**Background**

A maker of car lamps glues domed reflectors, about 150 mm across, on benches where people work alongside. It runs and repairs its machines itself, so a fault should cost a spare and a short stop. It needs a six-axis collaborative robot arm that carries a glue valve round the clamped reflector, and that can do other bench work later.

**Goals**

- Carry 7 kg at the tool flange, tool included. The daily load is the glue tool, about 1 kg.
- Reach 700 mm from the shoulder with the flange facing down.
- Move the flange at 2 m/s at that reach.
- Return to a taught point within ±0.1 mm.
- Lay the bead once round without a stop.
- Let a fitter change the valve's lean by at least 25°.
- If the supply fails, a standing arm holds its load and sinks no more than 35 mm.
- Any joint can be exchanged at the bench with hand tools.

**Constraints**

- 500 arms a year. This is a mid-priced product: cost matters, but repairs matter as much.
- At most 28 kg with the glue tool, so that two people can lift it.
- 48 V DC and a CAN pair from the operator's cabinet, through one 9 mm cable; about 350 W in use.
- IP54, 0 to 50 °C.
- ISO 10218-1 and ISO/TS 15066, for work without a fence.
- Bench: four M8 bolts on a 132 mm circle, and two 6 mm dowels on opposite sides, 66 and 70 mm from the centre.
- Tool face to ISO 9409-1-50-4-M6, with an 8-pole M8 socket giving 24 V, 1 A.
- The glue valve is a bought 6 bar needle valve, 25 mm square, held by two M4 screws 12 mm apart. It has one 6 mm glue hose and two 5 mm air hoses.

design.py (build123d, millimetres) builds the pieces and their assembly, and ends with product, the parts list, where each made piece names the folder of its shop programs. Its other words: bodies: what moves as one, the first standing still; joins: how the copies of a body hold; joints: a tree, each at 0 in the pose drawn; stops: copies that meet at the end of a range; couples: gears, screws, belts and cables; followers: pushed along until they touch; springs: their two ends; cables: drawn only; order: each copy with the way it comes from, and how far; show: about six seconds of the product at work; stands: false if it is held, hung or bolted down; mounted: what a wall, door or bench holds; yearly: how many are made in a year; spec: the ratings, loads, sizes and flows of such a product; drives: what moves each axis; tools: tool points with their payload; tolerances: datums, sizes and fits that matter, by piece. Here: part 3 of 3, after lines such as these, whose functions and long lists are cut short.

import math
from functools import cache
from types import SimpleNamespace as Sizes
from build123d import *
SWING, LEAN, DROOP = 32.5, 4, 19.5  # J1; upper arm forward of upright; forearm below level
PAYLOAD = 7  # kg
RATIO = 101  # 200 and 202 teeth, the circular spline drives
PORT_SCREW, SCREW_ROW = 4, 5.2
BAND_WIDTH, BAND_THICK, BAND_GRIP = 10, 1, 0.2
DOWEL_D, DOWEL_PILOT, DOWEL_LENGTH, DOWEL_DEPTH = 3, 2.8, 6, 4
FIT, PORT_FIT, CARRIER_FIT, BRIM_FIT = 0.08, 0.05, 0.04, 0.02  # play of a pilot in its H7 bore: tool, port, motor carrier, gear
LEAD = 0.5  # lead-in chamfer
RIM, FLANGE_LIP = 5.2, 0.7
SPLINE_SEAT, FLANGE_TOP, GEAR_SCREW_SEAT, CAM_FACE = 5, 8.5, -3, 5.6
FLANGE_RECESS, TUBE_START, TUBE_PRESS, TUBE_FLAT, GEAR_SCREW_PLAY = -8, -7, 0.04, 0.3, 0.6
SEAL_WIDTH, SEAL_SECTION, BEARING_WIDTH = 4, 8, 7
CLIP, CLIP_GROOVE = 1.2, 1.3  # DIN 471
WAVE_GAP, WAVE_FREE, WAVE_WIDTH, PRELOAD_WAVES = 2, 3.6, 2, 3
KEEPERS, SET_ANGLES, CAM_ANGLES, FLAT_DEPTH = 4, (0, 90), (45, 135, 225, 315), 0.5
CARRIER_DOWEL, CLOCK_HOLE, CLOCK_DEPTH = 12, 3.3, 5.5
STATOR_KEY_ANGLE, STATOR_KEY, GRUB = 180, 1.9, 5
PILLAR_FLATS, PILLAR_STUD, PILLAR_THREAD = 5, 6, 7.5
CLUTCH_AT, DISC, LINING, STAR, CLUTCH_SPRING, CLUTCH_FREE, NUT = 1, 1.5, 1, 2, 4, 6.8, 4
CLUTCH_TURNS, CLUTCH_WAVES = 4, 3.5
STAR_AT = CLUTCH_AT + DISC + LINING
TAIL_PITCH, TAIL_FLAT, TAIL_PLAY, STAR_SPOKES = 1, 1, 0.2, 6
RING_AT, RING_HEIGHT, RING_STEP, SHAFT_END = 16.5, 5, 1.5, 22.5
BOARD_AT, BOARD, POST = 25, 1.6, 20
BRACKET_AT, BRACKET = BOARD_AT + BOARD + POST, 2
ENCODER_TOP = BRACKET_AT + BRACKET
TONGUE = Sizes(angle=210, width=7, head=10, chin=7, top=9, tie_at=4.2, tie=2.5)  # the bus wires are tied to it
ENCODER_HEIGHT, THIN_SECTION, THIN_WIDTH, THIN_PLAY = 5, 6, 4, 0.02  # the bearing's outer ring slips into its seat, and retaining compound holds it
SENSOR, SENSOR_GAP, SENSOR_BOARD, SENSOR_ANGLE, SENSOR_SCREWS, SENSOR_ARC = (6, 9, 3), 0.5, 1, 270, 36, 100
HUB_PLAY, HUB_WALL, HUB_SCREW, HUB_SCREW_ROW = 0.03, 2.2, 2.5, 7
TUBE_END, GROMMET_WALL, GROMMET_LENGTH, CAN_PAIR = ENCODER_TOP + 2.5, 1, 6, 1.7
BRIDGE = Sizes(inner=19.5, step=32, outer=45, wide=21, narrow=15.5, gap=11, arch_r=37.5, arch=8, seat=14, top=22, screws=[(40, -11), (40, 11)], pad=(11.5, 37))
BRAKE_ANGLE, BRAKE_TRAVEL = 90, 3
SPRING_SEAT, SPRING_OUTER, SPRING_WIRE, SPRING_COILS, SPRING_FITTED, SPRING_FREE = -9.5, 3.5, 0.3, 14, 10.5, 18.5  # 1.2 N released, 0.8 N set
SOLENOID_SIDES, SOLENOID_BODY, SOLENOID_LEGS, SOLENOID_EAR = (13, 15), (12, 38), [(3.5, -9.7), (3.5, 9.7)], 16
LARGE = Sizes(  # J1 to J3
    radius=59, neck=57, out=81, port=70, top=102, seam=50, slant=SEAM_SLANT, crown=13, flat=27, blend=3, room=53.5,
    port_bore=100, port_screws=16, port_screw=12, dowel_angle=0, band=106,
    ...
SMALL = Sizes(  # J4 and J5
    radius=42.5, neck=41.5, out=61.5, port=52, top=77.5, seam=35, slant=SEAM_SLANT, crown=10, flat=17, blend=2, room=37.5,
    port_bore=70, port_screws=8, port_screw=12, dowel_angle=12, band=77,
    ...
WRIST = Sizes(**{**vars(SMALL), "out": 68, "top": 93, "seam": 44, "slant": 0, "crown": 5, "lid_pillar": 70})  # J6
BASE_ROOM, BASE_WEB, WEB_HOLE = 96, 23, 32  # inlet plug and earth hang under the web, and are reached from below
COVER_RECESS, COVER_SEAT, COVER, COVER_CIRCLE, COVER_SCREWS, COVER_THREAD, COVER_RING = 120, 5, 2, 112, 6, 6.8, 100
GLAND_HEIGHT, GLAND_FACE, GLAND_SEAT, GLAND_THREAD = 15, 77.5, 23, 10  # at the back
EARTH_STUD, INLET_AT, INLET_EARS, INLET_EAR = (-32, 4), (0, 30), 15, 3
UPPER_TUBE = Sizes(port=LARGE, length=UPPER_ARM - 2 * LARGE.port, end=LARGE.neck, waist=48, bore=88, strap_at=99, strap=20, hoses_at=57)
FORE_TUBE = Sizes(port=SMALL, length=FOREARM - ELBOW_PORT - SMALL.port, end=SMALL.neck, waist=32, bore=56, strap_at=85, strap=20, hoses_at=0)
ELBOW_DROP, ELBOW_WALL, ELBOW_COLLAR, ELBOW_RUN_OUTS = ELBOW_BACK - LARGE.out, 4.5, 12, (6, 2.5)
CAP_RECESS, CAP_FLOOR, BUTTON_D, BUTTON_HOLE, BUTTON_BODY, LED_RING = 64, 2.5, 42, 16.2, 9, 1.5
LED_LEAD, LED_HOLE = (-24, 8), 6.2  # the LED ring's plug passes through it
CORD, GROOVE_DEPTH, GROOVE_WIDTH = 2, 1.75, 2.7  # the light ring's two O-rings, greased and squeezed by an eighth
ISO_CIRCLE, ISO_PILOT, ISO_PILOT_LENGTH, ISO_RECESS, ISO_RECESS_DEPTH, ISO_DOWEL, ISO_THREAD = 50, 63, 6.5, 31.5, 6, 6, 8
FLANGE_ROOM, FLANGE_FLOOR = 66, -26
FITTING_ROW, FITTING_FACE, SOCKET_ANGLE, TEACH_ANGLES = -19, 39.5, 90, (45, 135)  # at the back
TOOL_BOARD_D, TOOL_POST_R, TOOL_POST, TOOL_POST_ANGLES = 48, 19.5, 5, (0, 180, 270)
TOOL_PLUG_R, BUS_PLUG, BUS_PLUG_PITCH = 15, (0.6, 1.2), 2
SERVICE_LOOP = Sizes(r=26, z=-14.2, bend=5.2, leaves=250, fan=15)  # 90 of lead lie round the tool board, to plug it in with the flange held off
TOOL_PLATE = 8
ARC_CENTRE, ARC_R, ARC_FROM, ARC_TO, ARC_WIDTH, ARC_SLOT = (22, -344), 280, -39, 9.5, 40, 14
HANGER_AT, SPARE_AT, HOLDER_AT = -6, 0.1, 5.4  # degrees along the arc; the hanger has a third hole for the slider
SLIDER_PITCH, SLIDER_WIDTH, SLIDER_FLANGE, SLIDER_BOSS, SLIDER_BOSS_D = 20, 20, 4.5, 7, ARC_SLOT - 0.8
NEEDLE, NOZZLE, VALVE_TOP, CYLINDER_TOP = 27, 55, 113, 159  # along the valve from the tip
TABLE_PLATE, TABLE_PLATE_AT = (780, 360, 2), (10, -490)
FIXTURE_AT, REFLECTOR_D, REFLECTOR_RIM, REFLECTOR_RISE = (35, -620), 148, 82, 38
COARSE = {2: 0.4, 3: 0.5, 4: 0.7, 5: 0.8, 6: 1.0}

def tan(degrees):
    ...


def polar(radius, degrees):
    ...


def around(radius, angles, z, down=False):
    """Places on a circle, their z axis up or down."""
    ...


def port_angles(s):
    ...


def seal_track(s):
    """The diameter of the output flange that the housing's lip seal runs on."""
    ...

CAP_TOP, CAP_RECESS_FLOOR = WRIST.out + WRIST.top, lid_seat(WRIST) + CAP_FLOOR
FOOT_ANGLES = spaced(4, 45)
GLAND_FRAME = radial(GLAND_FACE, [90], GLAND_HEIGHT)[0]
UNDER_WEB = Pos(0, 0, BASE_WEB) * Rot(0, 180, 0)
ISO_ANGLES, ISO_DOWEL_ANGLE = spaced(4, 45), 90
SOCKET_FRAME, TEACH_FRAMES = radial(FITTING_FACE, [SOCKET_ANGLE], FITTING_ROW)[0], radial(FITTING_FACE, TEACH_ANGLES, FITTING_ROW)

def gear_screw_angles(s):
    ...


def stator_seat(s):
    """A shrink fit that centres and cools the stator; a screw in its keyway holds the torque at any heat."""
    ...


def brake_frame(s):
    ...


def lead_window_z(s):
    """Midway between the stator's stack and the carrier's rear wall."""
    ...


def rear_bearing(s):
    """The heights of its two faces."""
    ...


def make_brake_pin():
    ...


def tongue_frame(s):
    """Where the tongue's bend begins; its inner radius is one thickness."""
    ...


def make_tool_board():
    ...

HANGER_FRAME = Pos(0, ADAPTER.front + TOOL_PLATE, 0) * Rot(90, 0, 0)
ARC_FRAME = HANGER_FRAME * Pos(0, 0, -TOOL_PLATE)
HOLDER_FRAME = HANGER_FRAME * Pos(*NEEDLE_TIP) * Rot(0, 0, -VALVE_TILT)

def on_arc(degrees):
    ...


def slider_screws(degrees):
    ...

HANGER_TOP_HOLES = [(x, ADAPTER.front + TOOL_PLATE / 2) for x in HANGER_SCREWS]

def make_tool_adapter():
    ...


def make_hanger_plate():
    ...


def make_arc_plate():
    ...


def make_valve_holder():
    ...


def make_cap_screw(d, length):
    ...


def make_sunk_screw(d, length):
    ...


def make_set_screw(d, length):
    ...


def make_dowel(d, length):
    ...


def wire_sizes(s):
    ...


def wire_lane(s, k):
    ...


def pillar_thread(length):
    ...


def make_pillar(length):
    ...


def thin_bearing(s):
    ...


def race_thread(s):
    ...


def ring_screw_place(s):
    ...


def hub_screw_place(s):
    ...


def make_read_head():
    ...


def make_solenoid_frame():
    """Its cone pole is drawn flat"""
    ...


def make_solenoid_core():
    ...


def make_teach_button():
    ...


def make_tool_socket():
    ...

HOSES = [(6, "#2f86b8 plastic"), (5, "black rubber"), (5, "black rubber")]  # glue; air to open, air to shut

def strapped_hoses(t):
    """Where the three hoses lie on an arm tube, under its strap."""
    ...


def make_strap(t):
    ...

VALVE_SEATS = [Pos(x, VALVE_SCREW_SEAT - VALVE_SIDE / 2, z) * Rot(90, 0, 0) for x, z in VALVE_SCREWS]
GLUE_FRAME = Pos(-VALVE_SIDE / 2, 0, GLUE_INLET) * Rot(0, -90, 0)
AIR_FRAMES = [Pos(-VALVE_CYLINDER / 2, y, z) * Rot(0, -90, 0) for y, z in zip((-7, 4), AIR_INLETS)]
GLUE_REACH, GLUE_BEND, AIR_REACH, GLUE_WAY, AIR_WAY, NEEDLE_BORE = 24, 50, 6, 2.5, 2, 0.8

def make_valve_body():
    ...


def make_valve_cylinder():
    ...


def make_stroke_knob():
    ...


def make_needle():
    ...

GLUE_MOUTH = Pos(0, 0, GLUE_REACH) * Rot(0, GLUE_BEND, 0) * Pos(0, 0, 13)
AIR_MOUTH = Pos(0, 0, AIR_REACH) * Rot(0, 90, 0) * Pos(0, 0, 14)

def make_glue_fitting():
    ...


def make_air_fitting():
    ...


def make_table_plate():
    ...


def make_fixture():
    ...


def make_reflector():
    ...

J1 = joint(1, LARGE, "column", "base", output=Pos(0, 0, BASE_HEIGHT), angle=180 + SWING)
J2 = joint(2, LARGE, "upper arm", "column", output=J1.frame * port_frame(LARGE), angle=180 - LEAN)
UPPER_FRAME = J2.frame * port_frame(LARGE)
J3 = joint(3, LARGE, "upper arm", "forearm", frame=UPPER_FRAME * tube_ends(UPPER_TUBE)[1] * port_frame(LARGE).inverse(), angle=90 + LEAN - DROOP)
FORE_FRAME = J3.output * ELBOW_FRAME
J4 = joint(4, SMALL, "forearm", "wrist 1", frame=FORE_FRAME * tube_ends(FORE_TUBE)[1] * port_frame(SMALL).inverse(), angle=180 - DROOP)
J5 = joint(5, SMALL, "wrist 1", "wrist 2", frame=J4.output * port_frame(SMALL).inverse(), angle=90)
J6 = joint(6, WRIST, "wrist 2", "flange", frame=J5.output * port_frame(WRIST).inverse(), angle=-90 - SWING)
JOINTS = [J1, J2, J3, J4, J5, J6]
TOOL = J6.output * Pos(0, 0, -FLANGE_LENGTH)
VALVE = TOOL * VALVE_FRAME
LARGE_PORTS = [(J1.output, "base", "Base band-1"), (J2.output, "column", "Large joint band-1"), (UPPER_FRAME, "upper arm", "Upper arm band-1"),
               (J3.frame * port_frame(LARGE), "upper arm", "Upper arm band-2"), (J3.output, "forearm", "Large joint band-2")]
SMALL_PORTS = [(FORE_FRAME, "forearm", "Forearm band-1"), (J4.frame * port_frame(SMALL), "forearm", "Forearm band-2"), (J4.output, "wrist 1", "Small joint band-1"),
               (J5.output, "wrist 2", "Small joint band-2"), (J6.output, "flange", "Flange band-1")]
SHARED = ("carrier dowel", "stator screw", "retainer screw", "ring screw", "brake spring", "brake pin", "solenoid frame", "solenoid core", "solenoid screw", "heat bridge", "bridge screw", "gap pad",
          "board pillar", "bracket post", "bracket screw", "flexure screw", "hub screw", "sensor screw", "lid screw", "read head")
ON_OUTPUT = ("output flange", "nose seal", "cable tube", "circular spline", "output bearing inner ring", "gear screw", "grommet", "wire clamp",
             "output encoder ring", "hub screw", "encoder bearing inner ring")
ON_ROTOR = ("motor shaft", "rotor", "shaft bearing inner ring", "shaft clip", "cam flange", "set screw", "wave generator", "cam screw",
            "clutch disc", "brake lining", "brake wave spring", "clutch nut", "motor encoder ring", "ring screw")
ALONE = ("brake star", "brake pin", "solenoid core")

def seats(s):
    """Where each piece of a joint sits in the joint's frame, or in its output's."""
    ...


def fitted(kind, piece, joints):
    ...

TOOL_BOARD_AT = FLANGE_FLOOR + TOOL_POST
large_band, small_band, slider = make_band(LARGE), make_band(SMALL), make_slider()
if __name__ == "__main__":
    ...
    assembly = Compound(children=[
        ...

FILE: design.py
        *fitted("brake pin", make_brake_pin(), JOINTS),  # Brake pin
        *fitted("solenoid frame", make_solenoid_frame(), JOINTS),  # Solenoid frame
        *fitted("solenoid core", make_solenoid_core(), JOINTS),  # Solenoid core
        *fitted("solenoid screw", make_cap_screw(2, 20), JOINTS),  # Solenoid screw
        *fitted("board pillar", make_pillar(BOARD_AT), JOINTS),  # Board pillar
        *fitted("bracket post", make_pillar(POST), JOINTS),  # Bracket post
        *fitted("bracket screw", make_cap_screw(3, 6), JOINTS),  # Bracket screw
        *fitted("flexure screw", make_cap_screw(2, 3), JOINTS),  # Flexure screw
        *fitted("hub screw", make_set_screw(2, HUB_SCREW), JOINTS),  # Hub screw
        *fitted("sensor screw", make_cap_screw(2, 4), JOINTS),  # Sensor screw
        *fitted("lid screw", make_cap_screw(3, 8), JOINTS),  # Lid screw
        *fitted("read head", make_read_head(), JOINTS),  # Read head
        *[J6.output * p * make_pillar(TOOL_POST) for p in around(TOOL_POST_R, TOOL_POST_ANGLES, FLANGE_FLOOR)],  # Tool board pillar
        J6.output * Pos(0, 0, TOOL_BOARD_AT) * make_tool_board(),  # Tool board-1
        *[J6.output * p * make_cap_screw(3, 5) for p in around(TOOL_POST_R, TOOL_POST_ANGLES, TOOL_BOARD_AT + BOARD)],  # Tool board screw
        J6.output * SOCKET_FRAME * make_tool_socket(),  # Tool socket-1
        *[J6.output * p * make_teach_button() for p in TEACH_FRAMES],  # Teach button
        TOOL * make_tool_adapter(),  # Tool adapter-1
        TOOL * Pos(*polar(ISO_CIRCLE / 2, ISO_DOWEL_ANGLE), -6) * make_dowel(ISO_DOWEL, 12),  # Tool dowel-1
        *[TOOL * p * make_cap_screw(6, 14) for p in around(ISO_CIRCLE / 2, ISO_ANGLES, -TOOL_PLATE, down=True)],  # Adapter screw
        TOOL * HANGER_FRAME * make_hanger_plate(),  # Hanger plate-1
        *[TOOL * Pos(*p) * make_cap_screw(4, 16) for p in HANGER_TOP_HOLES],  # Hanger screw
        TOOL * ARC_FRAME * make_arc_plate(),  # Arc plate-1
        *[TOOL * ARC_FRAME * on_arc(a) * Pos(0, -SLIDER_PITCH ** 2 / 8 / ARC_R) * slider for a in (HANGER_AT, HOLDER_AT)],  # Slider
        *[TOOL * ARC_FRAME * p * Pos(0, 0, 0.1 - SLIDER_FLANGE) * Rot(180, 0, 0) * make_sunk_screw(5, 20) for a in (HANGER_AT, HOLDER_AT) for p in slider_screws(a)],  # Slider screw
        TOOL * HOLDER_FRAME * make_valve_holder(),  # Valve holder-1
        *[VALVE * p * make_cap_screw(4, 30) for p in VALVE_SEATS],  # Valve screw
        VALVE * make_valve_body(),  # Valve body-1
        VALVE * make_valve_cylinder(),  # Valve cylinder-1
        VALVE * make_stroke_knob(),  # Stroke knob-1
        VALVE * make_needle(),  # Needle-1
        VALVE * GLUE_FRAME * make_glue_fitting(),  # Glue fitting-1
        *[VALVE * p * make_air_fitting() for p in AIR_FRAMES],  # Air fitting
        UPPER_FRAME * make_strap(UPPER_TUBE),  # Upper arm strap-1
        FORE_FRAME * make_strap(FORE_TUBE),  # Forearm strap-1
        Pos(*TABLE_PLATE_AT) * make_table_plate(),  # Table plate-1
        Pos(*FIXTURE_AT, TABLE_PLATE[2]) * make_fixture(),  # Work fixture-1
        Pos(*FIXTURE_AT, REFLECTOR_RIM) * make_reflector(),  # Reflector-1
    ])


# ================================================================ the product: names, bodies, joins, order and wiring
def point(frame, *xyz):
    return [round(v, 4) for v in (frame * Pos(*xyz)).position]


def way(frame, *xyz):
    return [round(v, 6) for v in (frame * Pos(*xyz)).position - frame.position]


def numbered(name, count, batch=0):
    return [f"{name}-{batch * count + k + 1}" for k in range(count)]


def copies(j, *kinds):
    """The names of a joint's copies of these kinds."""
    names = []
    for kind in kinds:
        name, batch = f"{'Large' if j.large else 'Small'} {kind}", (j.n - 1) % 3
        if kind in SHARED:
            name, batch = kind.capitalize(), j.n - 1
        elif kind == "lid pillar":
            name, batch = ("Long lid pillar", min(j.n - 1, 3)) if j.s is not SMALL else ("Short lid pillar", batch)
        elif j is J6 and kind in ("housing", "lid", "gasket"):
            name, batch = {"housing": "Wrist housing", "lid": "Wrist cap", "gasket": "Cap gasket"}[kind], 0
        names += numbered(name, len(seats(j.s)[kind]), batch)
    return names


def pair(j, a, b, how):
    return [[x, y, how] for x, y in zip(copies(j, a), copies(j, b) * 2)]


def made(material, finish):
    return {"material": material, "finish": finish}


def bought(name, finish, material, grams, **more):
    return {"bought": name, "finish": finish, "material": material, "grams": grams, **more}


def thread(male, d, places, length, pitch=None):
    return [{"male": male, "d": d, "pitch": pitch or COARSE[d], "from": point(p, 0, 0, 0), "to": point(p, 0, 0, -length)} for p in places]


def pillar(length, finish="brass", material="brass"):
    return bought(f"hexagon pillar M3 x {length}, male and female", finish, material, round(0.16 * length, 1),
                  threads=thread(True, 3, [Location()], PILLAR_STUD) + thread(False, 3, [Pos(0, 0, length)], pillar_thread(length)))


def band(s, colour):
    return bought(f"flat silicone band 12 x {BAND_THICK}, {s.band} across before it is stretched", f"{colour} plastic", "silicone", round(0.043 * s.band, 1))


CRIMSON, SILVER, GREY, BLACK, GASKET_GREY = "#96183c paint", "#d6d6da paint", "#8f929a paint", "black plastic", "#c9c9cc plastic"
WROUGHT, CAST = "aluminium 6061-T6", "aluminium A356"
LOCKED = ", thread lock"


def joint_pieces(title, s, gear, motor, bearing, grams):
    """The pieces of one size of joint; grams: circular spline, flexspline, wave generator, the two rings, stator, rotor."""
    gear = f"strain wave gear unit, hat type, high-torque version, {gear}, ratio 100, aligned by its maker on a sealed crossed roller bearing {s.race_bore} x {s.gear_d}"
    motor = f"frameless servo motor {s.stator_d} x {s.gap_d} x {s.stack}, 48 V, {motor}, with a keyway and an NTC in its winding"
    thin = "thin-section ball bearing {} x {} x {}, shielded, clearance C3".format(*thin_bearing(s))
    pieces = {
        "housing": made(CAST, CRIMSON), "lid": made("aluminium A380", SILVER), "gasket": made("foam", GASKET_GREY), "glide ring": made("acetal (POM)", "#2b2b30 plastic"),
        "output flange": made("aluminium 7075-T6", "aluminium"), "cable tube": made("stainless steel 304", "stainless steel"), "bearing plate": made(WROUGHT, "aluminium"),
        "motor carrier": made(WROUGHT, "aluminium"), "motor shaft": made("alloy steel 42CrMo4", "blackened steel"), "cam flange": made("alloy steel 42CrMo4", "blackened steel"),
        "brake star": made("spring steel", "blackened steel"), "clutch disc": made("spring steel", "blackened steel"), "drive board": made("FR4", "green plastic"),
        "bearing retainer": made("spring steel", "blackened steel"), "encoder carrier": made(WROUGHT, "aluminium"),
        "encoder bracket": made("stainless steel 304", "stainless steel"), "encoder flexure": made("stainless spring steel 301", "stainless steel"),
        "circular spline": bought(gear, "steel", "steel", grams[0]), "flexspline": bought(gear, "steel", "steel", grams[1]), "wave generator": bought(gear, "steel", "steel", grams[2]),
        "output bearing inner ring": bought(gear, "steel", "steel", grams[3],
                                            threads=thread(False, s.screw, around(s.spline_circle / 2, gear_screw_angles(s), s.spline_top, down=True), race_thread(s))),
        "output bearing outer ring": bought(gear, "steel", "steel", grams[4]),
        "stator": bought(motor, "copper", "steel", grams[5]), "rotor": bought(motor, "blackened steel", "steel", grams[6]),
        "shaft bearing inner ring": {"bought": bearing}, "shaft bearing outer ring": {"bought": bearing},
        "shaft clip": bought(f"retaining ring DIN 471, {s.journal} x {CLIP}", "blackened steel", "spring steel", 1.5, flexible=True),
        "output seal": bought(f"lip seal {seal_track(s)} x {s.gear_d} x {SEAL_WIDTH}, greased", "black rubber", "rubber NBR", 7),
        "nose seal": bought(f"lip seal {s.nose} x {s.nose + SEAL_SECTION} x {SEAL_WIDTH}", "black rubber", "rubber NBR", 2),
        "shaft seal": bought(f"lip seal {s.journal} x {s.journal + SEAL_SECTION} x {SEAL_WIDTH}", "black rubber", "rubber NBR", 2),
        "bearing wave spring": bought(f"wave spring for a {s.bearing_d} mm bearing, one turn of {s.preload_strip}, {s.preload} N as fitted, free height {WAVE_FREE}",
                                      "blackened steel", "spring steel", 0.8, flexible=True),
        "brake wave spring": bought(f"crest-to-crest wave spring for a {s.tail} mm shaft, {CLUTCH_TURNS} turns of {s.clutch_strip}, {s.clutch} N as fitted, free height {CLUTCH_FREE}",
                                    "blackened steel", "spring steel", 7 * s.clutch_strip, flexible=True),
        "brake lining": bought(f"organic friction ring {s.tail} x {s.lining} x {LINING}, friction 0.35 dry", "#5a4632 plastic", "phenolic laminate", 1),
        "clutch nut": bought(f"thin nut M{s.tail} x {TAIL_PITCH}, {s.nut} across flats{LOCKED}", "zinc steel", "steel", 8, threads=thread(False, s.tail, [Pos(0, 0, NUT)], NUT, TAIL_PITCH)),
        "motor encoder ring": bought(f"two-track magnetic ring for an absolute motor encoder, on a hub, bore {s.tail - RING_STEP}", "blackened steel", "aluminium", 9,
                                     threads=thread(False, 3, [ring_screw_place(s)], GRUB)),
        "output encoder ring": bought(f"two-track magnetic ring {s.magnet_d} mm for an absolute encoder, on a hub, bore {s.tube}", "blackened steel", "stainless steel", s.magnet_d / 3,
                                      threads=thread(False, 2, [hub_screw_place(s)], HUB_SCREW)),
        "output read head": bought(f"off-axis magnetic read head for a {s.magnet_d} mm ring, absolute, {s.bits} bit, keeps its count of turns without supply, 5 V, SPI at 3.3 V",
                                   "green plastic", "FR4", 2),
        "encoder bearing inner ring": bought(thin, "steel", "steel", s.tube / 10), "encoder bearing outer ring": bought(thin, "steel", "steel", s.tube / 7),
        "grommet": bought(f"sleeve grommet for a {s.tube - 2} mm hole", "black rubber", "rubber NBR", 0.5),
        "wire clamp": bought(f"slit grommet for three wires and a {s.tube - 2} mm hole", "black rubber", "rubber NBR", 1),
        "cable tie": bought(f"cable tie {TONGUE.tie} x 100", "white plastic", "PA6", 0.2),
        "port dowel": {"bought": f"ISO2338 {DOWEL_D}x{DOWEL_LENGTH}"}, "port screw": {"bought": f"ISO10642 M{PORT_SCREW}x{s.port_screw} 10.9{LOCKED}"},
        "gear screw": {"bought": f"ISO4762 M{s.screw}x{s.gear_screw} 12.9{LOCKED}"}, "housing screw": {"bought": f"ISO4762 M{s.screw}x{s.housing_screw} 12.9{LOCKED}"},
        "cam screw": {"bought": f"ISO4762 M{s.cam_thread}x{s.cam_screw} 12.9{LOCKED}"},
        "keeper screw": {"bought": f"ISO4762 M3x{s.keeper}{LOCKED}"}, "set screw": {"bought": f"ISO4026 M{s.screw}x{s.set_screw}{LOCKED}"}}
    return {f"{title} {kind}": piece for kind, piece in pieces.items()}


SOLENOID = "push solenoid 24 V 2 W, open frame 13 x 15 x 26, cone pole, stroke 3; pulsed at 48 V it starts with 2.4 N cold and 1.5 N at 90 C; holds 4 N hot"
GLUE_VALVE = "pneumatic needle valve for glue, 6 bar, double acting"
PIECES = {
    "Base": made(WROUGHT, SILVER), "Base cover": made("aluminium 5052-H32", "aluminium"), "Upper arm": made(WROUGHT, SILVER), "Forearm": made(WROUGHT, SILVER), "Elbow": made(CAST, CRIMSON), "Wrist housing": made(CAST, CRIMSON),
    "Wrist cap": made(WROUGHT, SILVER), "Cap gasket": made("foam", GASKET_GREY), "Light ring": made("PC", "#e6e8ee plastic"), "Tool flange": made(WROUGHT, SILVER),
    "Base band": band(LARGE, "#cfcfd4"), "Large joint band": band(LARGE, "#96183c"), "Upper arm band": band(LARGE, "#2b2b30"),
    "Flange band": band(SMALL, "#cfcfd4"), "Small joint band": band(SMALL, "#96183c"), "Forearm band": band(SMALL, "#2b2b30"),
    **joint_pieces("Large", LARGE, "size 25, 140 N m on average, peak 204 N m", "2.1 N m, peak 6 N m, 3100 rpm", "BEARING 6805", (190, 90, 150, 340, 470, 620, 250)),
    **joint_pieces("Small", SMALL, "size 17, 51 N m on average, peak 70 N m", "0.5 N m, peak 1.5 N m, 3800 rpm", "BEARING 6804", (70, 40, 45, 145, 220, 140, 55)),
    "Heat bridge": made(WROUGHT, "aluminium"),
    "Gap pad": bought(f"thermal pad, soft, {BOARD_AT - BRIDGE.top} thick, 3 W/m K, self-adhesive", "#7f9cc0 plastic", "foam", 3),
    "Brake pin": made("alloy steel 42CrMo4", "blackened steel"), "Brake spring": made("stainless steel 304", "stainless steel"), "Tool board": made("FR4", "green plastic"),
    "Solenoid frame": bought(SOLENOID, "zinc steel", "steel", 26), "Solenoid core": bought(SOLENOID, "steel", "steel", 4.5),
    "Read head": bought("magnetic read head for the absolute motor encoder, 17 bit, SPI, 3.3 V", BLACK, "PBT-GF30", 1),
    "Board pillar": pillar(BOARD_AT), "Bracket post": pillar(POST), "Tool board pillar": pillar(TOOL_POST),
    "Long lid pillar": pillar(LARGE.lid_pillar, "zinc steel", "steel"), "Short lid pillar": pillar(SMALL.lid_pillar, "zinc steel", "steel"),
    "LED ring": bought("LED ring 5 V 1 W, three colours, self-adhesive", "white plastic", "FR4", 4),
    "Pause button": bought("flat push button 42 mm, 24 V, M16 x 1, IP65", "#2b2b30 plastic", "PC", 16, threads=thread(True, 16, [Location()], BUTTON_BODY, 1)),
    "Button nut": bought("panel nut M16 x 1", "chrome", "brass", 3, threads=thread(False, 16, [Location()], 3, 1)),
    "Teach button": bought("push button 24 V, M12 x 0.75, IP65", "stainless steel", "stainless steel", 6, threads=thread(True, 12, [Location()], 10, 0.75)),
    "Tool socket": bought("M8 panel socket, 8 poles, 24 V 1.5 A, M10 x 0.75, IP67", "chrome", "brass", 6, threads=thread(True, 10, [Location()], 10, 0.75)),
    "Foot bolt": bought("the bench's M8 cap screw, 12.9, drawn down to the bench's face", "blackened steel", "steel", 15),
    "Cable gland": {"bought": "GLAND M16"}, "Earth lug": bought("ring terminal M4", "tin", "copper", 0.5),
    "Inlet plug": bought("keyed plug and socket, 5 poles, 60 V 30 A", BLACK, "PA6-GF30 V0", 14),
    "Tool adapter": made(WROUGHT, "aluminium"), "Hanger plate": made(WROUGHT, GREY), "Arc plate": made(WROUGHT, "#a3a5ad paint"), "Slider": made(WROUGHT, GREY), "Valve holder": made(WROUGHT, "#a3a5ad paint"),

    "Valve body": bought(GLUE_VALVE, "#77747e paint", "aluminium", 110, threads=thread(False, 8, [GLUE_FRAME], 6.5, 1) + thread(False, 8, [Pos(0, 0, VALVE_TOP)], 4, 0.75)),
    "Valve cylinder": bought(GLUE_VALVE, "black paint", "aluminium", 90, threads=thread(False, 5, AIR_FRAMES, 5) + thread(False, 6, [Pos(0, 0, CYLINDER_TOP)], 8) + thread(True, 8, [Pos(0, 0, VALVE_TOP)], 3.5, 0.75)),
    "Stroke knob": bought("stroke knob of the glue valve, M6", "stainless steel", "stainless steel", 14, threads=thread(True, 6, [Pos(0, 0, CYLINDER_TOP)], 6)),
    "Needle": bought("tapered dispensing tip, Luer", "#d0607c plastic", "PP", 1),
    "Glue fitting": bought("angled hose fitting 6 mm, M8 x 1", "brass", "brass", 25, threads=thread(True, 8, [Location()], 6, 1)),
    "Air fitting": bought("push-in elbow 5 mm, M5", BLACK, "PBT-GF30", 4, threads=thread(True, 5, [Location()], 4)),
    "Upper arm strap": bought("hook-and-loop strap 20 x 400", "black fabric", "fabric", 6), "Forearm strap": bought("hook-and-loop strap 20 x 300", "black fabric", "fabric", 4),
    "Table plate": bought("stainless table plate 780 x 360 x 2", "#b4aeb6 paint", "stainless steel", 4400, prop=True),
    "Work fixture": bought("pneumatic centring fixture", "aluminium", "aluminium", 1400, prop=True),
    "Reflector": bought("lamp reflector with its lens, the workpiece", "chrome", "PC", 150, prop=True),
    **{name: {"bought": size} for name, size in {
        "Earth screw": "ISO4762 M4x6", "Lid screw": "ISO4762 M3x8, with a captive seal under its head", "Slider screw": "ISO10642 M5x20", "Tool dowel": "ISO2338 6x12",
        "Carrier dowel": f"ISO2338 {DOWEL_D}x{CARRIER_DOWEL}", "Cover screw": "ISO7380 M3x8", "Cover O-ring": f"ORING {COVER_RING}x{CORD}",
        "Outer O-ring": f"ORING {CAP_RECESS - 2 * CORD}x{CORD}", "Inner O-ring": f"ORING {BUTTON_D}x{CORD}"}.items()},
    **{name: {"bought": size + LOCKED} for name, size in {
        "Inlet screw": "ISO4762 M3x8", "Hub screw": f"ISO4026 M2x{HUB_SCREW}", "Solenoid screw": "ISO4762 M2x20", "Bracket screw": "ISO4762 M3x6", "Flexure screw": "ISO4762 M2x3",
        "Stator screw": f"ISO4026 M3x{GRUB}", "Ring screw": f"ISO4026 M3x{GRUB}", "Bridge screw": "ISO4762 M3x20", "Retainer screw": "ISO4762 M2x6", "Sensor screw": "ISO4762 M2x4",
        "Tool board screw": "ISO4762 M3x5", "Adapter screw": "ISO4762 M6x14", "Hanger screw": "ISO4762 M4x16", "Valve screw": "ISO4762 M4x30"}.items()}}
for name, piece in PIECES.items():
    if "bought" not in piece:
        piece["folder"] = name.lower().replace(" ", "_")

PORTS = [(LARGE, *p) for p in LARGE_PORTS] + [(SMALL, *p) for p in SMALL_PORTS]
SPIGOTS = ["Large output flange-1", "Large output flange-2", "Upper arm-1", "Upper arm-1", "Large output flange-3",
           "Forearm-1", "Forearm-1", "Small output flange-1", "Small output flange-2", "Small output flange-3"]


def port_copies(k):
    """The dowel, screws and band of a port."""
    s, _, _, band_name = PORTS[k]
    title, batch = "Large" if s is LARGE else "Small", k % len(LARGE_PORTS)
    return [*numbered(f"{title} port dowel", 1, batch), *numbered(f"{title} port screw", s.port_screws, batch), band_name]


VALVE_PARTS = ["Valve body-1", "Valve cylinder-1", "Stroke knob-1", "Needle-1"]
BODIES = {
    "base": ["Base-1"], "column": [], "upper arm": ["Upper arm-1", "Upper arm strap-1"], "forearm": ["Elbow-1", "Forearm-1", "Forearm strap-1"], "wrist 1": [],
    "wrist 2": ["Light ring-1", "Outer O-ring-1", "Inner O-ring-1", "LED ring-1", "Pause button-1", "Button nut-1"],
    "flange": ["Tool flange-1", "Tool board-1", "Tool socket-1", "Tool adapter-1", "Tool dowel-1", "Hanger plate-1", "Arc plate-1", "Valve holder-1", "Glue fitting-1", *VALVE_PARTS,
               *[c for name, count in (("Tool board pillar", 3), ("Tool board screw", 3), ("Teach button", 2), ("Adapter screw", 4), ("Hanger screw", 2), ("Slider", 2),
                                       ("Slider screw", 4), ("Valve screw", 2), ("Air fitting", 2)) for c in numbered(name, count)]]}
JOINS = [["Needle-1", "Valve body-1", "press"],  # Luer taper, ISO 80369-7
         ["Outer O-ring-1", "Wrist cap-1", "press"],  # squeezed in its groove, it holds the light ring by friction
         ["Tool dowel-1", "Tool adapter-1", "press"], ["LED ring-1", "Wrist cap-1", "glue"],
         ["Upper arm strap-1", "Upper arm-1", "tie"], ["Forearm strap-1", "Forearm-1", "tie"],  # hook and loop
         *[[bolt, "Base-1", "rests"] for bolt in numbered("Foot bolt", 4)],  # their threads in the bench draw them onto their seats
         ["Work fixture-1", "Table plate-1", "rests"], ["Reflector-1", "Work fixture-1", "rests"]]  # the fixture is screwed down and its jaws clamp the reflector
for k, (_, _, body, _) in enumerate(PORTS):
    BODIES[body] += port_copies(k)
    JOINS += [[port_copies(k)[0], SPIGOTS[k], "press"], [port_copies(k)[-1], SPIGOTS[k], "press"]]  # the dowel; the band, stretched on
for j in JOINTS:
    for kind in seats(j.s):
        body = j.driven if kind in ON_OUTPUT else f"{j.name} rotor" if kind in ON_ROTOR else f"{j.name} {kind}" if kind in ALONE else j.housed
        BODIES.setdefault(body, []).extend(copies(j, kind))
    # the stator is shrunk into the warm carrier; liquid gasket closes the faces round the gear's grease
    for a, b, how in (("stator", "motor carrier", "press"), ("rotor", "motor shaft", "glue"), ("shaft bearing inner ring", "motor shaft", "press"), ("shaft seal", "bearing plate", "press"),
                      ("nose seal", "output flange", "press"), ("cable tube", "output flange", "press"), ("shaft clip", "motor shaft", "snap"), ("carrier dowel", "motor carrier", "press"),
                      ("output seal", "housing", "press"), ("gasket", "housing", "glue"), ("brake lining", "clutch disc", "glue"), ("gap pad", "heat bridge", "glue"),
                      ("grommet", "cable tube", "press"), ("wire clamp", "cable tube", "press"), ("cable tie", "encoder bracket", "tie"),
                      ("read head", "drive board", "solder"), ("encoder bearing inner ring", "cable tube", "press"), ("encoder bearing outer ring", "encoder carrier", "glue")):
        JOINS += pair(j, a, b, how)


# ---------------------------------------------------------------- order of assembly
def put(names, frame=None, direction=(0, 0, 1), travel=200):
    names = [names] if isinstance(names, str) else names
    return {"put": names, "from": way(frame, *direction), "travel": travel} if frame else {"put": names}


def group(name, *steps):
    return {"group": name, "steps": list(steps)}


def dowel_step(k):
    s, frame, _, _ = PORTS[k]
    return put(port_copies(k)[0], frame, (*polar(1, s.dowel_angle), 0), 14)


def joint_steps(j, port):
    """One joint, built as a module with its lid off; port is the one that its output sits in."""
    s, n = j.s, j.name
    first = lambda kind: put(copies(j, kind))
    rear = lambda *kinds: put(kinds[0] if kinds[0][0] == "@" else copies(j, *kinds), j.frame)
    front = lambda *kinds: put(kinds[0] if kinds[0][0] == "@" else copies(j, *kinds), j.frame, (0, 0, -1))
    side = lambda name, angle, frame=j.frame: put(name, frame, (*polar(1, angle), 0), 12)
    inner, outer, discs, linings = (copies(j, kind) for kind in ("shaft bearing inner ring", "shaft bearing outer ring", "clutch disc", "brake lining"))
    cooling = [rear("heat bridge"), rear("bridge screw"), rear("gap pad")] if j.large else []
    return [
        group(f"{n} shaft", first("motor shaft"), rear("rotor"), put([inner[0], outer[0]], j.frame, (0, 0, -1))),
        group(f"{n} plate", first("bearing plate"), rear("shaft seal")),
        group(f"{n} lower disc", put(discs[0]), put(linings[0], j.frame)),
        group(f"{n} upper disc", put(discs[1]), put(linings[1], j.frame, (0, 0, -1))),
        group(f"{n} cartridge", first("motor carrier"), rear("carrier dowel"), front("stator"), side(copies(j, "stator screw"), STATOR_KEY_ANGLE),
              put([inner[1], outer[1]], j.frame), rear("bearing retainer"), rear("retainer screw"), front(f"@{n} shaft"), rear("shaft clip"),
              front("bearing wave spring"), front(f"@{n} plate"), front("cam flange"), *[side(c, a) for c, a in zip(copies(j, "set screw"), SET_ANGLES)],
              # the gear comes with its two splines in mesh on their bearing; the wave generator follows from the toothed end
              front("flexspline", "output bearing outer ring", "output bearing inner ring", "circular spline"), front("keeper screw"), front("wave generator"), front("cam screw"),
              rear(f"@{n} lower disc"), rear("brake star"), rear(f"@{n} upper disc"), rear("brake wave spring"), rear("clutch nut"),
              rear("motor encoder ring"), side(copies(j, "ring screw"), 0), *cooling),
        group(f"{n} output", first("output flange"), dowel_step(port), rear("nose seal"), rear("cable tube"), rear("glide ring")),
        group(f"{n} encoder", first("encoder carrier"), front("encoder bearing inner ring", "encoder bearing outer ring"), front("output read head"), front("sensor screw")),
        group(f"{n} board", first("drive board"), front("read head")),
        group(n, first("housing"), front(f"@{n} cartridge"), front("housing screw"), front("output seal"), front(f"@{n} output"), front("gear screw"),
              rear("brake spring"), rear("brake pin"), rear("board pillar"), rear(f"@{n} board"), rear("solenoid frame", "solenoid core"), rear("solenoid screw"),
              rear("output encoder ring"), side(copies(j, "hub screw"), 0, j.output), rear(f"@{n} encoder"), rear("bracket post"), rear("encoder bracket"), rear("bracket screw"),
              rear("encoder flexure"), rear("flexure screw"), rear("lid pillar"), rear("grommet"), front("wire clamp"), {"put": copies(j, "cable tie"), "in_place": "tied"}, rear("gasket"))]


def port_steps(k):
    """The screws crosswise, then the band, which is stretched over them and over the seam."""
    (s, frame, _, _), (_, *screws, band_name) = PORTS[k], port_copies(k)
    crosswise = [i + half * s.port_screws // 2 for i in range(s.port_screws // 2) for half in (0, 1)]
    return [*[put(screws[i], frame, (*polar(1, port_angles(s)[i]), 0), 14) for i in crosswise],
            {"put": [band_name], "in_place": "opened"}]  # a closed ring, stretched on over the link


def lid_steps(j):
    return [put(copies(j, kind), j.frame, travel=70) for kind in ("lid", "lid screw")]


WORLD, BACKWARD, FORWARD, OUTWARD = Location(), (0, 1, 0), (0, -1, 0), (0, 0, -1)
ORDER = [
    group("base", put("Base-1"), put("Cable gland-1", GLAND_FRAME), put("Inlet plug-1", UNDER_WEB), put(numbered("Inlet screw", 2), UNDER_WEB),
          put("Earth lug-1", UNDER_WEB), put("Earth screw-1", UNDER_WEB), put("Cover O-ring-1", UNDER_WEB)),
    *[step for j, port in zip(JOINTS, (0, 1, 4, 7, 8, 9)) for step in joint_steps(j, port)],
    group("upper tube", put("Upper arm-1"), dowel_step(2), dowel_step(3)),
    group("fore tube", put("Forearm-1"), dowel_step(5), dowel_step(6)),
    group("forearm", put("Elbow-1"), put("@fore tube", FORE_FRAME), *port_steps(5), put("@J4", FORE_FRAME), *port_steps(6)),
    group("flange", put("Tool flange-1"), put("Tool socket-1", J6.output * SOCKET_FRAME), *[put(f"Teach button-{k + 1}", J6.output * f) for k, f in enumerate(TEACH_FRAMES)],
          put(numbered("Tool board pillar", 3), TOOL), put("Tool board-1", TOOL), put(numbered("Tool board screw", 3), TOOL)),
    # LED ring and button each have a plug and enough lead to be plugged in while the cap is held beside the joint
    group("cap", put("Wrist cap-1"), put("LED ring-1", J6.frame), put("Pause button-1", J6.frame), put("Button nut-1", J6.frame, OUTWARD)),
    # the arm is joined on a cradle, where a straight driver reaches every port's screws; each run of wires is plugged in from the open lids, the first from under the base,
    # and the last into the tool board while the flange is held 60 off its spigot
    group("arm", put("@J2"), put("@upper tube", UPPER_FRAME), *port_steps(2), put("@J3", UPPER_FRAME), *port_steps(3), put("@forearm", J3.output, OUTWARD), *port_steps(4),
          put("@J5", J4.output, OUTWARD), *port_steps(7), put("@J6", J5.output, OUTWARD), *port_steps(8), put("@flange", J6.output, OUTWARD, 60), *port_steps(9),
          put("@J1", J2.output, OUTWARD), *port_steps(1), put("@base", UNDER_WEB, travel=60), *port_steps(0),
          put("Base cover-1", UNDER_WEB, travel=40), put(numbered("Cover screw", COVER_SCREWS), UNDER_WEB, travel=40)),
    put("@arm"), *[{"put": [bolt], "path": [[0, 0, 27], [round(v, 1) for v in (*polar(150, a), 0)]]} for bolt, a in zip(numbered("Foot bolt", 4), FOOT_ANGLES)],
    *[step for j in JOINTS[:5] for step in lid_steps(j)],
    put("@cap", J6.frame), put(copies(J6, "lid screw"), J6.frame),
    group("light", put("Light ring-1"), *[{"put": [f"{side} O-ring-1"], "in_place": "opened"} for side in ("Outer", "Inner")]), put("@light", J6.frame),
    group("adapter", put("Tool adapter-1"), put("Tool dowel-1", TOOL), put("Hanger plate-1", TOOL, OUTWARD), put(numbered("Hanger screw", 2), TOOL)),
    put("@adapter", TOOL, OUTWARD, 40), put(numbered("Adapter screw", 4), TOOL, OUTWARD, 100),
    put("Arc plate-1", TOOL, BACKWARD, 40), put("Slider-1", TOOL, BACKWARD, 40), put(["Slider screw-1", "Slider screw-2"], TOOL, BACKWARD, 40),
    put("Valve holder-1", TOOL, FORWARD, 40), put("Slider-2", TOOL, BACKWARD, 40), put(["Slider screw-3", "Slider screw-4"], TOOL, BACKWARD, 40),
    group("valve", put(VALVE_PARTS[:2]), put("Stroke knob-1", VALVE), put("Needle-1", VALVE, OUTWARD), put("Glue fitting-1", VALVE * GLUE_FRAME), *[put(f"Air fitting-{k + 1}", VALVE * f) for k, f in enumerate(AIR_FRAMES)]),
    put("@valve", TOOL, FORWARD, 60), put(numbered("Valve screw", 2), TOOL, FORWARD, 40),
    {"put": ["Upper arm strap-1"], "in_place": "wound"}, {"put": ["Forearm strap-1"], "in_place": "wound"},
    put("Table plate-1", WORLD, FORWARD, 400), put("Work fixture-1", WORLD), put("Reflector-1", WORLD)]


# ---------------------------------------------------------------- wiring
def cable(d, finish, corners, radius=None):
    """A cable along corners (body, point), each rounded to more than three diameters."""
    radius, spots = radius or 3.3 * d, [Vector(*p) for _, p in corners]
    legs = [(b - a).normalized() for a, b in zip(spots, spots[1:])]
    through = [(corners[0][0], spots[0], legs[0])]
    for (body, _), spot, before, after in zip(corners[1:], spots[1:], legs, legs[1:]):
        reach = radius * tan(before.get_angle(after) / 2)
        through += [(body, spot - before * reach, before), (body, spot + after * reach, after)] if reach > 0.5 else [(body, spot, after)]
    through.append((corners[-1][0], spots[-1], legs[-1]))
    return {"d": d, "finish": finish, "through": [[body, [round(v, 2) for v in p], [round(v, 3) for v in t]] for body, p, t in through]}


def on(body, frame, *points):
    return [(body, point(frame, *p)) for p in points]


def board_top(s):
    return s.back + BOARD_AT + BOARD


def plug_pin(s, plug, k):
    """Where the bus wires land: plus and minus on their blade tabs, the CAN pair on its plug."""
    x, y = s.plugs[plug + "_can"] if k == 2 else s.plugs[plug]
    return x + (-s.tabs / 2, s.tabs / 2, 0)[k], y


def tube_run(j, k):
    """From the board up the bracket's tongue, over the encoder, and down the cable tube to its clamp; the joint's twist lies between tie and clamp."""
    s, top, pin, bend, lane = j.s, board_top(j.s), plug_pin(j.s, "tube", k), 3.3 * j.s.wire + 0.2, wire_lane(j.s, k)
    tied, over = tuple((tongue_frame(s) * Pos(2 * BRACKET + s.wire / 2, (k - 1) * s.wire)).position)[:2], s.back + BRACKET_AT + TONGUE.top + bend
    mouth, foot = Vector(*polar(-lane, TONGUE.angle + 90)), (j.frame.inverse() * j.output * Pos(0, lane)).position
    halfway = (mouth + foot).normalized() * abs(lane) if lane else mouth
    return (on(j.housed, j.frame, (*pin, top), *[(*pin, top + bend)] * (k < 2), (*tied, top + bend), (*tied, over), (mouth.X, mouth.Y, over), (halfway.X, halfway.Y, s.back / 2))
            + on(j.driven, j.output, (0, lane, SPLINE_SEAT), (0, lane, FLANGE_RECESS - GROMMET_WALL)))


def port_run(j, k, side):
    """From the board through its notch, along the motor carrier, to the port's axis."""
    s, pin = j.s, plug_pin(j.s, "port", k)
    over, lane = board_top(s) + (23.5, 21, 13)[k], s.room - 3.2
    return on(j.housed, j.frame, (*pin, board_top(s)), (*pin, over), (lane, side, over), (lane, side, s.out))


def flange_run(k):
    """From J6's clamp once round a third of the flange, and into the tool board's plug from the side."""
    loop, lane, (x, y), top = SERVICE_LOOP, wire_lane(SMALL, k), BUS_PLUG, TOOL_BOARD_AT + BOARD + 1.1
    r, start, pin = loop.r + (1 - k) * 2, loop.leaves + (k - 1) * loop.fan, y + (1.5, 0.5, -1)[k] * BUS_PLUG_PITCH
    arc = [(*polar(r, start + (360 - start) * n / 3), loop.z) for n in range(3)]
    return on("flange", J6.output, (0, lane, loop.z), *arc, (r, pin, loop.z), (x + 15, pin, loop.z), (x + 8, pin, top), (x + 3, pin, top))


def bus_wires(k, finish):
    large, small, thick, thin = wire_lane(LARGE, k), wire_lane(SMALL, k), wire_sizes(LARGE)[k], wire_sizes(SMALL)[k]
    feed = on("base", WORLD, ((k - 1) * 4, INLET_AT[1] - 10, GLAND_HEIGHT), (0, large, GLAND_HEIGHT))
    bend = on("forearm", J3.output, (0, large, -ELBOW_DROP))
    return [cable(thick, finish, feed + tube_run(J1, k)[::-1]),
            cable(thick, finish, port_run(J1, k, large) + tube_run(J2, k)[::-1]),
            cable(thick, finish, port_run(J2, k, large) + port_run(J3, k, -large)[::-1]),
            cable(thick, finish, tube_run(J3, k) + bend + port_run(J4, k, large)[::-1]),
            cable(thin, finish, tube_run(J4, k) + port_run(J5, k, small)[::-1]),
            cable(thin, finish, tube_run(J5, k) + port_run(J6, k, small)[::-1]),
            cable(thin, finish, tube_run(J6, k) + flange_run(k), SERVICE_LOOP.bend)]


def joint_wires(j):
    """Motor phases, the thermistor's pair, brake leads and the output encoder's ribbon."""
    s, top, window = j.s, board_top(j.s), lead_window_z(j.s)
    (mx, my), (bx, by), (ex, ey), (tx, ty) = (s.plugs[name] for name in ("motor", "brake", "encoder", "thermistor"))
    winding, riser, coil, phase = s.stator_d / 2 - 2, s.riser, s.pin_r - SOLENOID_SIDES[0] / 2, 0.8 * s.wire
    wires = [cable(phase, finish, on(j.housed, j.frame, (winding, k * 0.85 * s.wire, window), (riser, k * 0.85 * s.wire, window), (riser, k * 0.85 * s.wire, s.back + BRIDGE.seat),
                                     (riser, k * 3.5, top + 4), (mx + 1, my + k * 3.5, top + 4)))
             for k, finish in ((-1, "yellow plastic"), (0, "green plastic"), (1, "blue plastic"))]
    wires += [cable(0.9, "white plastic", on(j.housed, j.frame, (winding, 0, window - phase), (riser + phase, 0, window - phase), (riser + phase, 0, window + 5),
                                             (riser + 0.5, 1.7 * s.wire, s.back + STAR_AT), (riser + 0.5, 1.7 * s.wire, s.back + BRIDGE.seat), (riser + 0.5, 6.8, top + 9),
                                             (tx + 4, 6.8, top + 9), (tx, ty, top + 9), (tx, ty, top)))]
    wires += [cable(0.8, finish, on(j.housed, j.frame, (k - 5, coil, top + 8), (k - 5, coil - 3 - k, top + 8), (bx - k / 2, by, top + 8), (bx - k / 2, by, top)), 2.5)
              for k, finish in ((-1, "red plastic"), (1, "black plastic"))]
    tap, height = Vector(ex, ey).normalized() * (s.magnet_d / 2 + 1), s.back + ENCODER_TOP - ENCODER_HEIGHT - SENSOR_BOARD / 2
    return wires + [cable(0.9, "grey plastic", on(j.housed, j.frame, (tap.X, tap.Y, height), (ex, ey, height), (ex, ey, top)), 2.8)]


def flange_wires(angle, d):
    """Both leads of a fitting, to its plug on the tool board."""
    return [cable(d, finish, on("flange", J6.output * Rot(0, 0, angle), (FITTING_FACE - 10, side, FITTING_ROW + 2), (TOOL_PLUG_R + 2, side, -9), (TOOL_PLUG_R, side, TOOL_BOARD_AT + BOARD)))
            for side, finish in ((0.6 * d, "red plastic"), (-0.6 * d, "black plastic"))]


def hose(k):
    """From the table behind the base, under both straps, and round in a loose loop to the valve."""
    (d, finish), apart = HOSES[k], (k - 1) * 6
    strapped = lambda body, frame, t, span: [[body, point(frame, *strapped_hoses(t)[k], t.strap_at + z), way(frame, 0, 0, 1)] for z in span]
    mouth = VALVE * (AIR_FRAMES[k - 1] * AIR_MOUTH if k else GLUE_FRAME * GLUE_MOUTH)
    loop = ([(17, -345, 436), (-17, -362, 362), (11, -392, 276), (58, -419, 210), (90, -451, 153)] if k == 0 else
            [(33, -345, 448 - apart), (-2 + apart, -392, 388), (62 + apart, -465, 308), (128 + apart / 2, -491, 250)])
    free = lambda body, *points: [[body, list(p)] for p in points]
    return {"d": d, "finish": finish, "through": [
        ["base", [-24 + apart, 420, d / 2], [0, -1, 0]], *free("base", (-24 + apart, 170, 25)), *free("upper arm", (-75 + apart, 45, 135), (-117 + apart, -10, 205)),
        *strapped("upper arm", UPPER_FRAME, UPPER_TUBE, (-12, 12)), *free("upper arm", (-108 + apart, -25, 335), (-62, -2, 372 - 1.2 * apart)),
        *free("forearm", (0, 32, 416 - 1.2 * apart), (66, 10, 446 - apart), (91, -70, 452 - apart)),
        *strapped("forearm", FORE_FRAME, FORE_TUBE, (-12, 12)), *free("forearm", (159, -205, 438 - apart)), *free("wrist 1", (138, -285, 458 - apart), (88, -326, 458 - apart)),
        *free("wrist 2", *loop), ["flange", point(mouth, 0, 0, 4), way(mouth, 0, 0, -1)], ["flange", point(mouth, 0, 0, -6), way(mouth, 0, 0, -1)]]}


def cap_wires():
    """The LED ring's three leads, and the pause button's two; they pass under the encoder's bracket."""
    top, under, button = board_top(WRIST), board_top(WRIST) + 11, CAP_RECESS_FLOOR - BUTTON_BODY + 1
    (lx, ly), (bx, by) = SMALL.plugs["light"], SMALL.plugs["button"]
    return ([cable(0.9, finish, on("wrist 2", J6.frame * Pos(0, side), (*LED_LEAD, CAP_RECESS_FLOOR), (-25, 5, top + 28), (-25, 5, under + 3), (lx, ly, under - 3), (lx, ly, top)))
             for side, finish in ((-1, "red plastic"), (0, "white plastic"), (1, "black plastic"))]
            + [cable(0.9, finish, on("wrist 2", J6.frame * Pos(0, side), (-8, -1, button), (-24, by, button), (-24, by, under + 3), (bx, by, under - 3), (bx, by, top)))
               for side, finish in ((0.5, "red plastic"), (-0.5, "black plastic"))])


# Supply: 48 V, 8 A in use and 25 A at peak, from the cabinet, which holds a slow 16 A fuse and the braking resistor; its stop button slows the axes, and two contactors then cut the supply.
#   Gland, inlet plug, then red and black wires with FEP insulation: 1.5 mm2 to J4, 0.75 mm2 behind its fuse, and 0.5 mm2 from J6 to the tool board. Earth: from the inlet plug to the lug in the base.
#   Fuses: 15 A for each of J1 to J3; 10 A at the inlet of J4, J5 and J6, for that joint and all beyond it; 0.5 A for each brake; 2 A for the tool board.
# Bus: one CAN pair from the inlet plug through every board to the tool board, which ends it.
# Each drive board makes 12 V (gate drive), 5 V and 3.3 V from the 48 V. Motor: its bridge, three leads to the screw terminal; 12 A lasting and 17 A at peak on J1 to J3, 4 A and 8 A on J4 to J6.
#   The winding's thermistor has a plug of its own; the drive stops the joint at 110 C.
# Brake: two switches in series, two leads, 48 V and 0.17 A to pull in, 24 V by pulsing to hold; without supply, in reset or with the bridge off, the spring sets it.
#   The drive turns the star off the pin before it releases the brake.
#   When the supply fails, it first slows a moving joint below 30 degrees a second, on the energy that the motor gives back, and then sets the brake.
# Motor encoder: absolute, read head on the board; it gives the rotor's angle at power-on. Output encoder: ribbon, 5 V supply, 3.3 V signals;
#   its read head stores the count of turns when the supply drops, and the brake keeps the joint in that turn.
# J6's board also serves the LED ring and the pause button. The tool board makes 24 V, 1 A for the M8 socket and reads both teach buttons.
# Each run is three unbroken leads whose ends pass a cable tube one by one: two latching flag receptacles, which are then clipped into one keyed two-pole housing,
#   6.3 wide for 25 A on J1 to J3 and 4.8 wide for 16 A on J4 to J6, and a latching JST GH plug for CAN.
#   The last run is threaded up from the flange, where it ends in one latching four-pole Pico-Lock 2.0 plug, 6.5 A.
# The motor's leads lie in a glass-fibre sleeve from the winding to the carrier's back.
# That sleeve, these ends, the CAN pair's twist and six of the socket's eight leads aren't drawn
CABLES = [
    cable(9, "#c8c8cc plastic", on("base", WORLD, (0, 420, 4.5), (0, 260, 4.5), (0, 150, GLAND_HEIGHT), (0, INLET_AT[1] + 10, GLAND_HEIGHT)), 90),
    cable(2, "#9acd32 plastic", on("base", WORLD, (-7, INLET_AT[1] - 10, BASE_WEB - 4), (-7, EARTH_STUD[1], BASE_WEB - 3), (EARTH_STUD[0] + 10, EARTH_STUD[1], BASE_WEB - 2))),
    *[w for k, finish in enumerate(("red plastic", "black plastic", "#7a4fb0 plastic")) for w in bus_wires(k, finish)],
    *[w for j in JOINTS for w in joint_wires(j)],
    *cap_wires(),
    *[w for angle in (SOCKET_ANGLE, *TEACH_ANGLES) for w in flange_wires(angle, 1)],
    *[hose(k) for k in range(3)]]

# ---------------------------------------------------------------- joints: each range is the controller's, from the pose as drawn; it also keeps links and table apart, and stops the wrist 100 short of the upper arm
BEND = 90 + DROOP - LEAN
RANGES = [(-270 - SWING, 270 - SWING), (LEAN - 175, LEAN + 175), (BEND - 175, BEND + 175), (DROOP - 175, DROOP + 175), (-360, 180), (-270, 270)]
AXES, MOVES, COUPLES, STOPS, FOLLOWERS, SPRINGS = [], [], [], [], [], []
for j, limits in zip(JOINTS, RANGES):
    line, pin, rooted = {"at": point(j.frame, 0, 0, j.s.race_top - 5), "axis": way(j.frame, 0, 0, 1)}, j.frame * brake_frame(j.s), j.n <= 2
    solenoid, stroke = copies(j, "solenoid frame", "solenoid core"), {"type": "slide", "on": j.housed, "at": point(pin, 0, 0, 0), "axis": line["axis"], "range": [0, BRAKE_TRAVEL]}
    AXES.append({"name": j.name, "type": "hinge", "on": j.driven if rooted else j.housed, "moves": j.housed if rooted else j.driven, **line, "range": list(limits)})
    MOVES += [{"name": f"{j.name} rotor", "type": "hinge", "on": j.housed, "moves": f"{j.name} rotor", **line},
              {"name": f"{j.name} slip clutch", "type": "hinge", "on": f"{j.name} rotor", "moves": f"{j.name} brake star", **line, "holds_by": copies(j, "brake star", "brake lining")[:2]},
              {"name": f"{j.name} solenoid", "moves": f"{j.name} solenoid core", **stroke, "holds_by": solenoid},  # only while the coil is live; else the spring lifts the pin into the star
              {"name": f"{j.name} brake", "moves": f"{j.name} brake pin", **stroke}]
    FOLLOWERS.append({"joint": f"{j.name} brake", "between": copies(j, "brake pin", "solenoid core"), "toward": 1})
    COUPLES.append({"follows": f"{j.name} rotor", "drive": j.name, "ratio": -RATIO if rooted else RATIO, "between": copies(j, "wave generator", "circular spline"), "unit": True})
    STOPS += [{"joint": f"{j.name} solenoid", "at": at, "between": solenoid} for at in (0, BRAKE_TRAVEL)]
    SPRINGS.append({"copy": copies(j, "brake spring")[0], "from": [j.housed, point(pin, 0, 0, SPRING_SEAT)], "to": [f"{j.name} brake pin", point(pin, 0, 0, SPRING_SEAT + SPRING_FITTED)]})

# taught points, J1 to J6: the needle lays a bead once round the reflector's rim, leaning 7 degrees, and swings clear
ABOVE_START, ABOVE_END, CLEAR = (-14.0, -30.5, 62.7, 38.9, -2.2, -129.9), (-20.2, -34.0, 68.3, 41.1, -1.5, 164.3), (25, 5, 35, 65, 40, 60)
BEAD = [(-14.0, -29.1, 50.9, 28.4, -2.2, -129.9), (-14.1, -26.5, 46.6, 27.2, 0.5, -112.0), (-14.6, -24.4, 43.0, 24.9, 3.2, -93.6), (-15.4, -23.1, 40.2, 21.6, 5.4, -74.8),
        (-16.3, -22.4, 38.2, 17.7, 6.8, -55.8), (-17.3, -22.5, 37.2, 13.8, 6.9, -36.7), (-18.1, -23.1, 37.1, 10.4, 6.0, -17.7), (-18.8, -24.0, 37.6, 8.0, 4.1, 1.0),
        (-19.3, -25.0, 38.7, 6.9, 1.6, 19.4), (-19.7, -25.9, 40.1, 7.3, -1.2, 37.6), (-19.9, -26.7, 41.8, 9.1, -3.7, 55.7), (-20.0, -27.4, 43.6, 12.2, -5.7, 73.8),
        (-20.1, -28.1, 45.6, 16.0, -6.8, 92.1), (-20.2, -28.8, 47.8, 20.3, -6.9, 110.3), (-20.3, -29.7, 50.3, 24.4, -5.8, 128.5), (-20.3, -30.8, 53.0, 27.8, -4.0, 146.5),
        (-20.2, -32.1, 55.5, 30.2, -1.5, 164.3)]


def go(pose, seconds, **how):
    return {"move": {j.name: angle for j, angle in zip(JOINTS, pose)}, "seconds": seconds, **how}


SHOW = [go(ABOVE_START, 1.1), go(BEAD[0], 0.3), *[go(pose, 0.18, steady=True) for pose in BEAD[1:]], go(ABOVE_END, 0.3), go(CLEAR, 1.1), go([0] * 6, 0.9)]


def joint_tolerances(s, housings):
    """The seats that centre a joint's gear and grip its stator, and the heights that set the squeeze of its lid's gasket."""
    title, seat = "Large" if s is LARGE else "Small", [-s.gear_d / 2, 0, s.race_top]
    brim, bore = [(s.carrier_d - BRIM_FIT) / 2, 0, s.brim_top - 0.4], [0, stator_seat(s) / 2, s.stack_from + s.stack / 2]
    pilot, bearing = [(stator_seat(s) - CARRIER_FIT) / 2, 0, s.plate_top + 1], [s.bearing_d / 2, 0, s.front + 3]
    return {**{name: {"general": "ISO 2768-mK", "datums": [[-s.gear_circle / 2, 0, s.shoulder], seat],
                      "features": [{"at": seat, "size": "H7"}, {"at": [0, s.neck - LEAD, RIM], "place": 0.1}, {"at": [0, s.room + 1.5, size.out + size.seam], "place": 0.1}]} for name, size in housings.items()},
            f"{title} bearing plate": {"general": "ISO 2768-fH", "datums": [[(s.carrier_d + 1) / 2, 0, s.brim_top], brim],
                                       "features": [{"at": brim, "size": "js6"}, {"at": pilot, "size": "js7"}, {"at": bearing, "size": "H7", "position": 0.02}]},
            f"{title} motor carrier": {"general": "ISO 2768-fH", "features": [{"at": bore, "size": "JS7"}, {"at": [s.bearing_d / 2, 0, rear_bearing(s)[0] + 3], "size": "H7"}]},
            f"{title} encoder carrier": {"general": "ISO 2768-fH", "features": [{"at": [(s.tube + THIN_SECTION + THIN_PLAY) / 2, 0, -ENCODER_HEIGHT / 2], "size": "H7"}]}}


product = {
    "name": "Six-axis collaborative robot arm, 7 kg, with a glue valve",
    "yearly": 500,
    "pieces": PIECES, "bodies": BODIES, "joins": JOINS, "joints": AXES + MOVES, "couples": COUPLES, "stops": STOPS, "followers": FOLLOWERS, "springs": SPRINGS, "cables": CABLES, "order": ORDER, "show": SHOW,
    "drives": [{"joint": j.name, "by": copies(j, "stator", "rotor"), "rated": 140 if j.large else 34, "peak": 204 if j.large else 70, "speed": 180 if j.large else 220, "brake": True} for j in JOINTS],
    "tools": [{"on": "Tool flange-1", "at": point(TOOL, 0, 0, 0), "payload_kg": PAYLOAD}],
    "tolerances": {**joint_tolerances(LARGE, {"Large housing": LARGE}), **joint_tolerances(SMALL, {"Small housing": SMALL, "Wrist housing": WRIST})},
    "stands": False, "mounted": ["Base-1", "Table plate-1"],
    "spec": {"grams": 22000 + 800,
             "volts": 48, "watts": 350, "ip": 54, "celsius": [0, 50], "ambient": 50, "loads": [{"on": "Tool flange-1", "newtons": 9.81 * PAYLOAD}],
             "flows": [{"of": "glue", "bar": 6, "in": point(VALVE * GLUE_FRAME * GLUE_MOUTH, 0, 0, -9), "out": point(VALVE, 0, 0, 2), "bore": NEEDLE_BORE}],
             "mates": [["Tool flange-1", "PCD 50"], ["Base-1", "PCD 132"]]}}
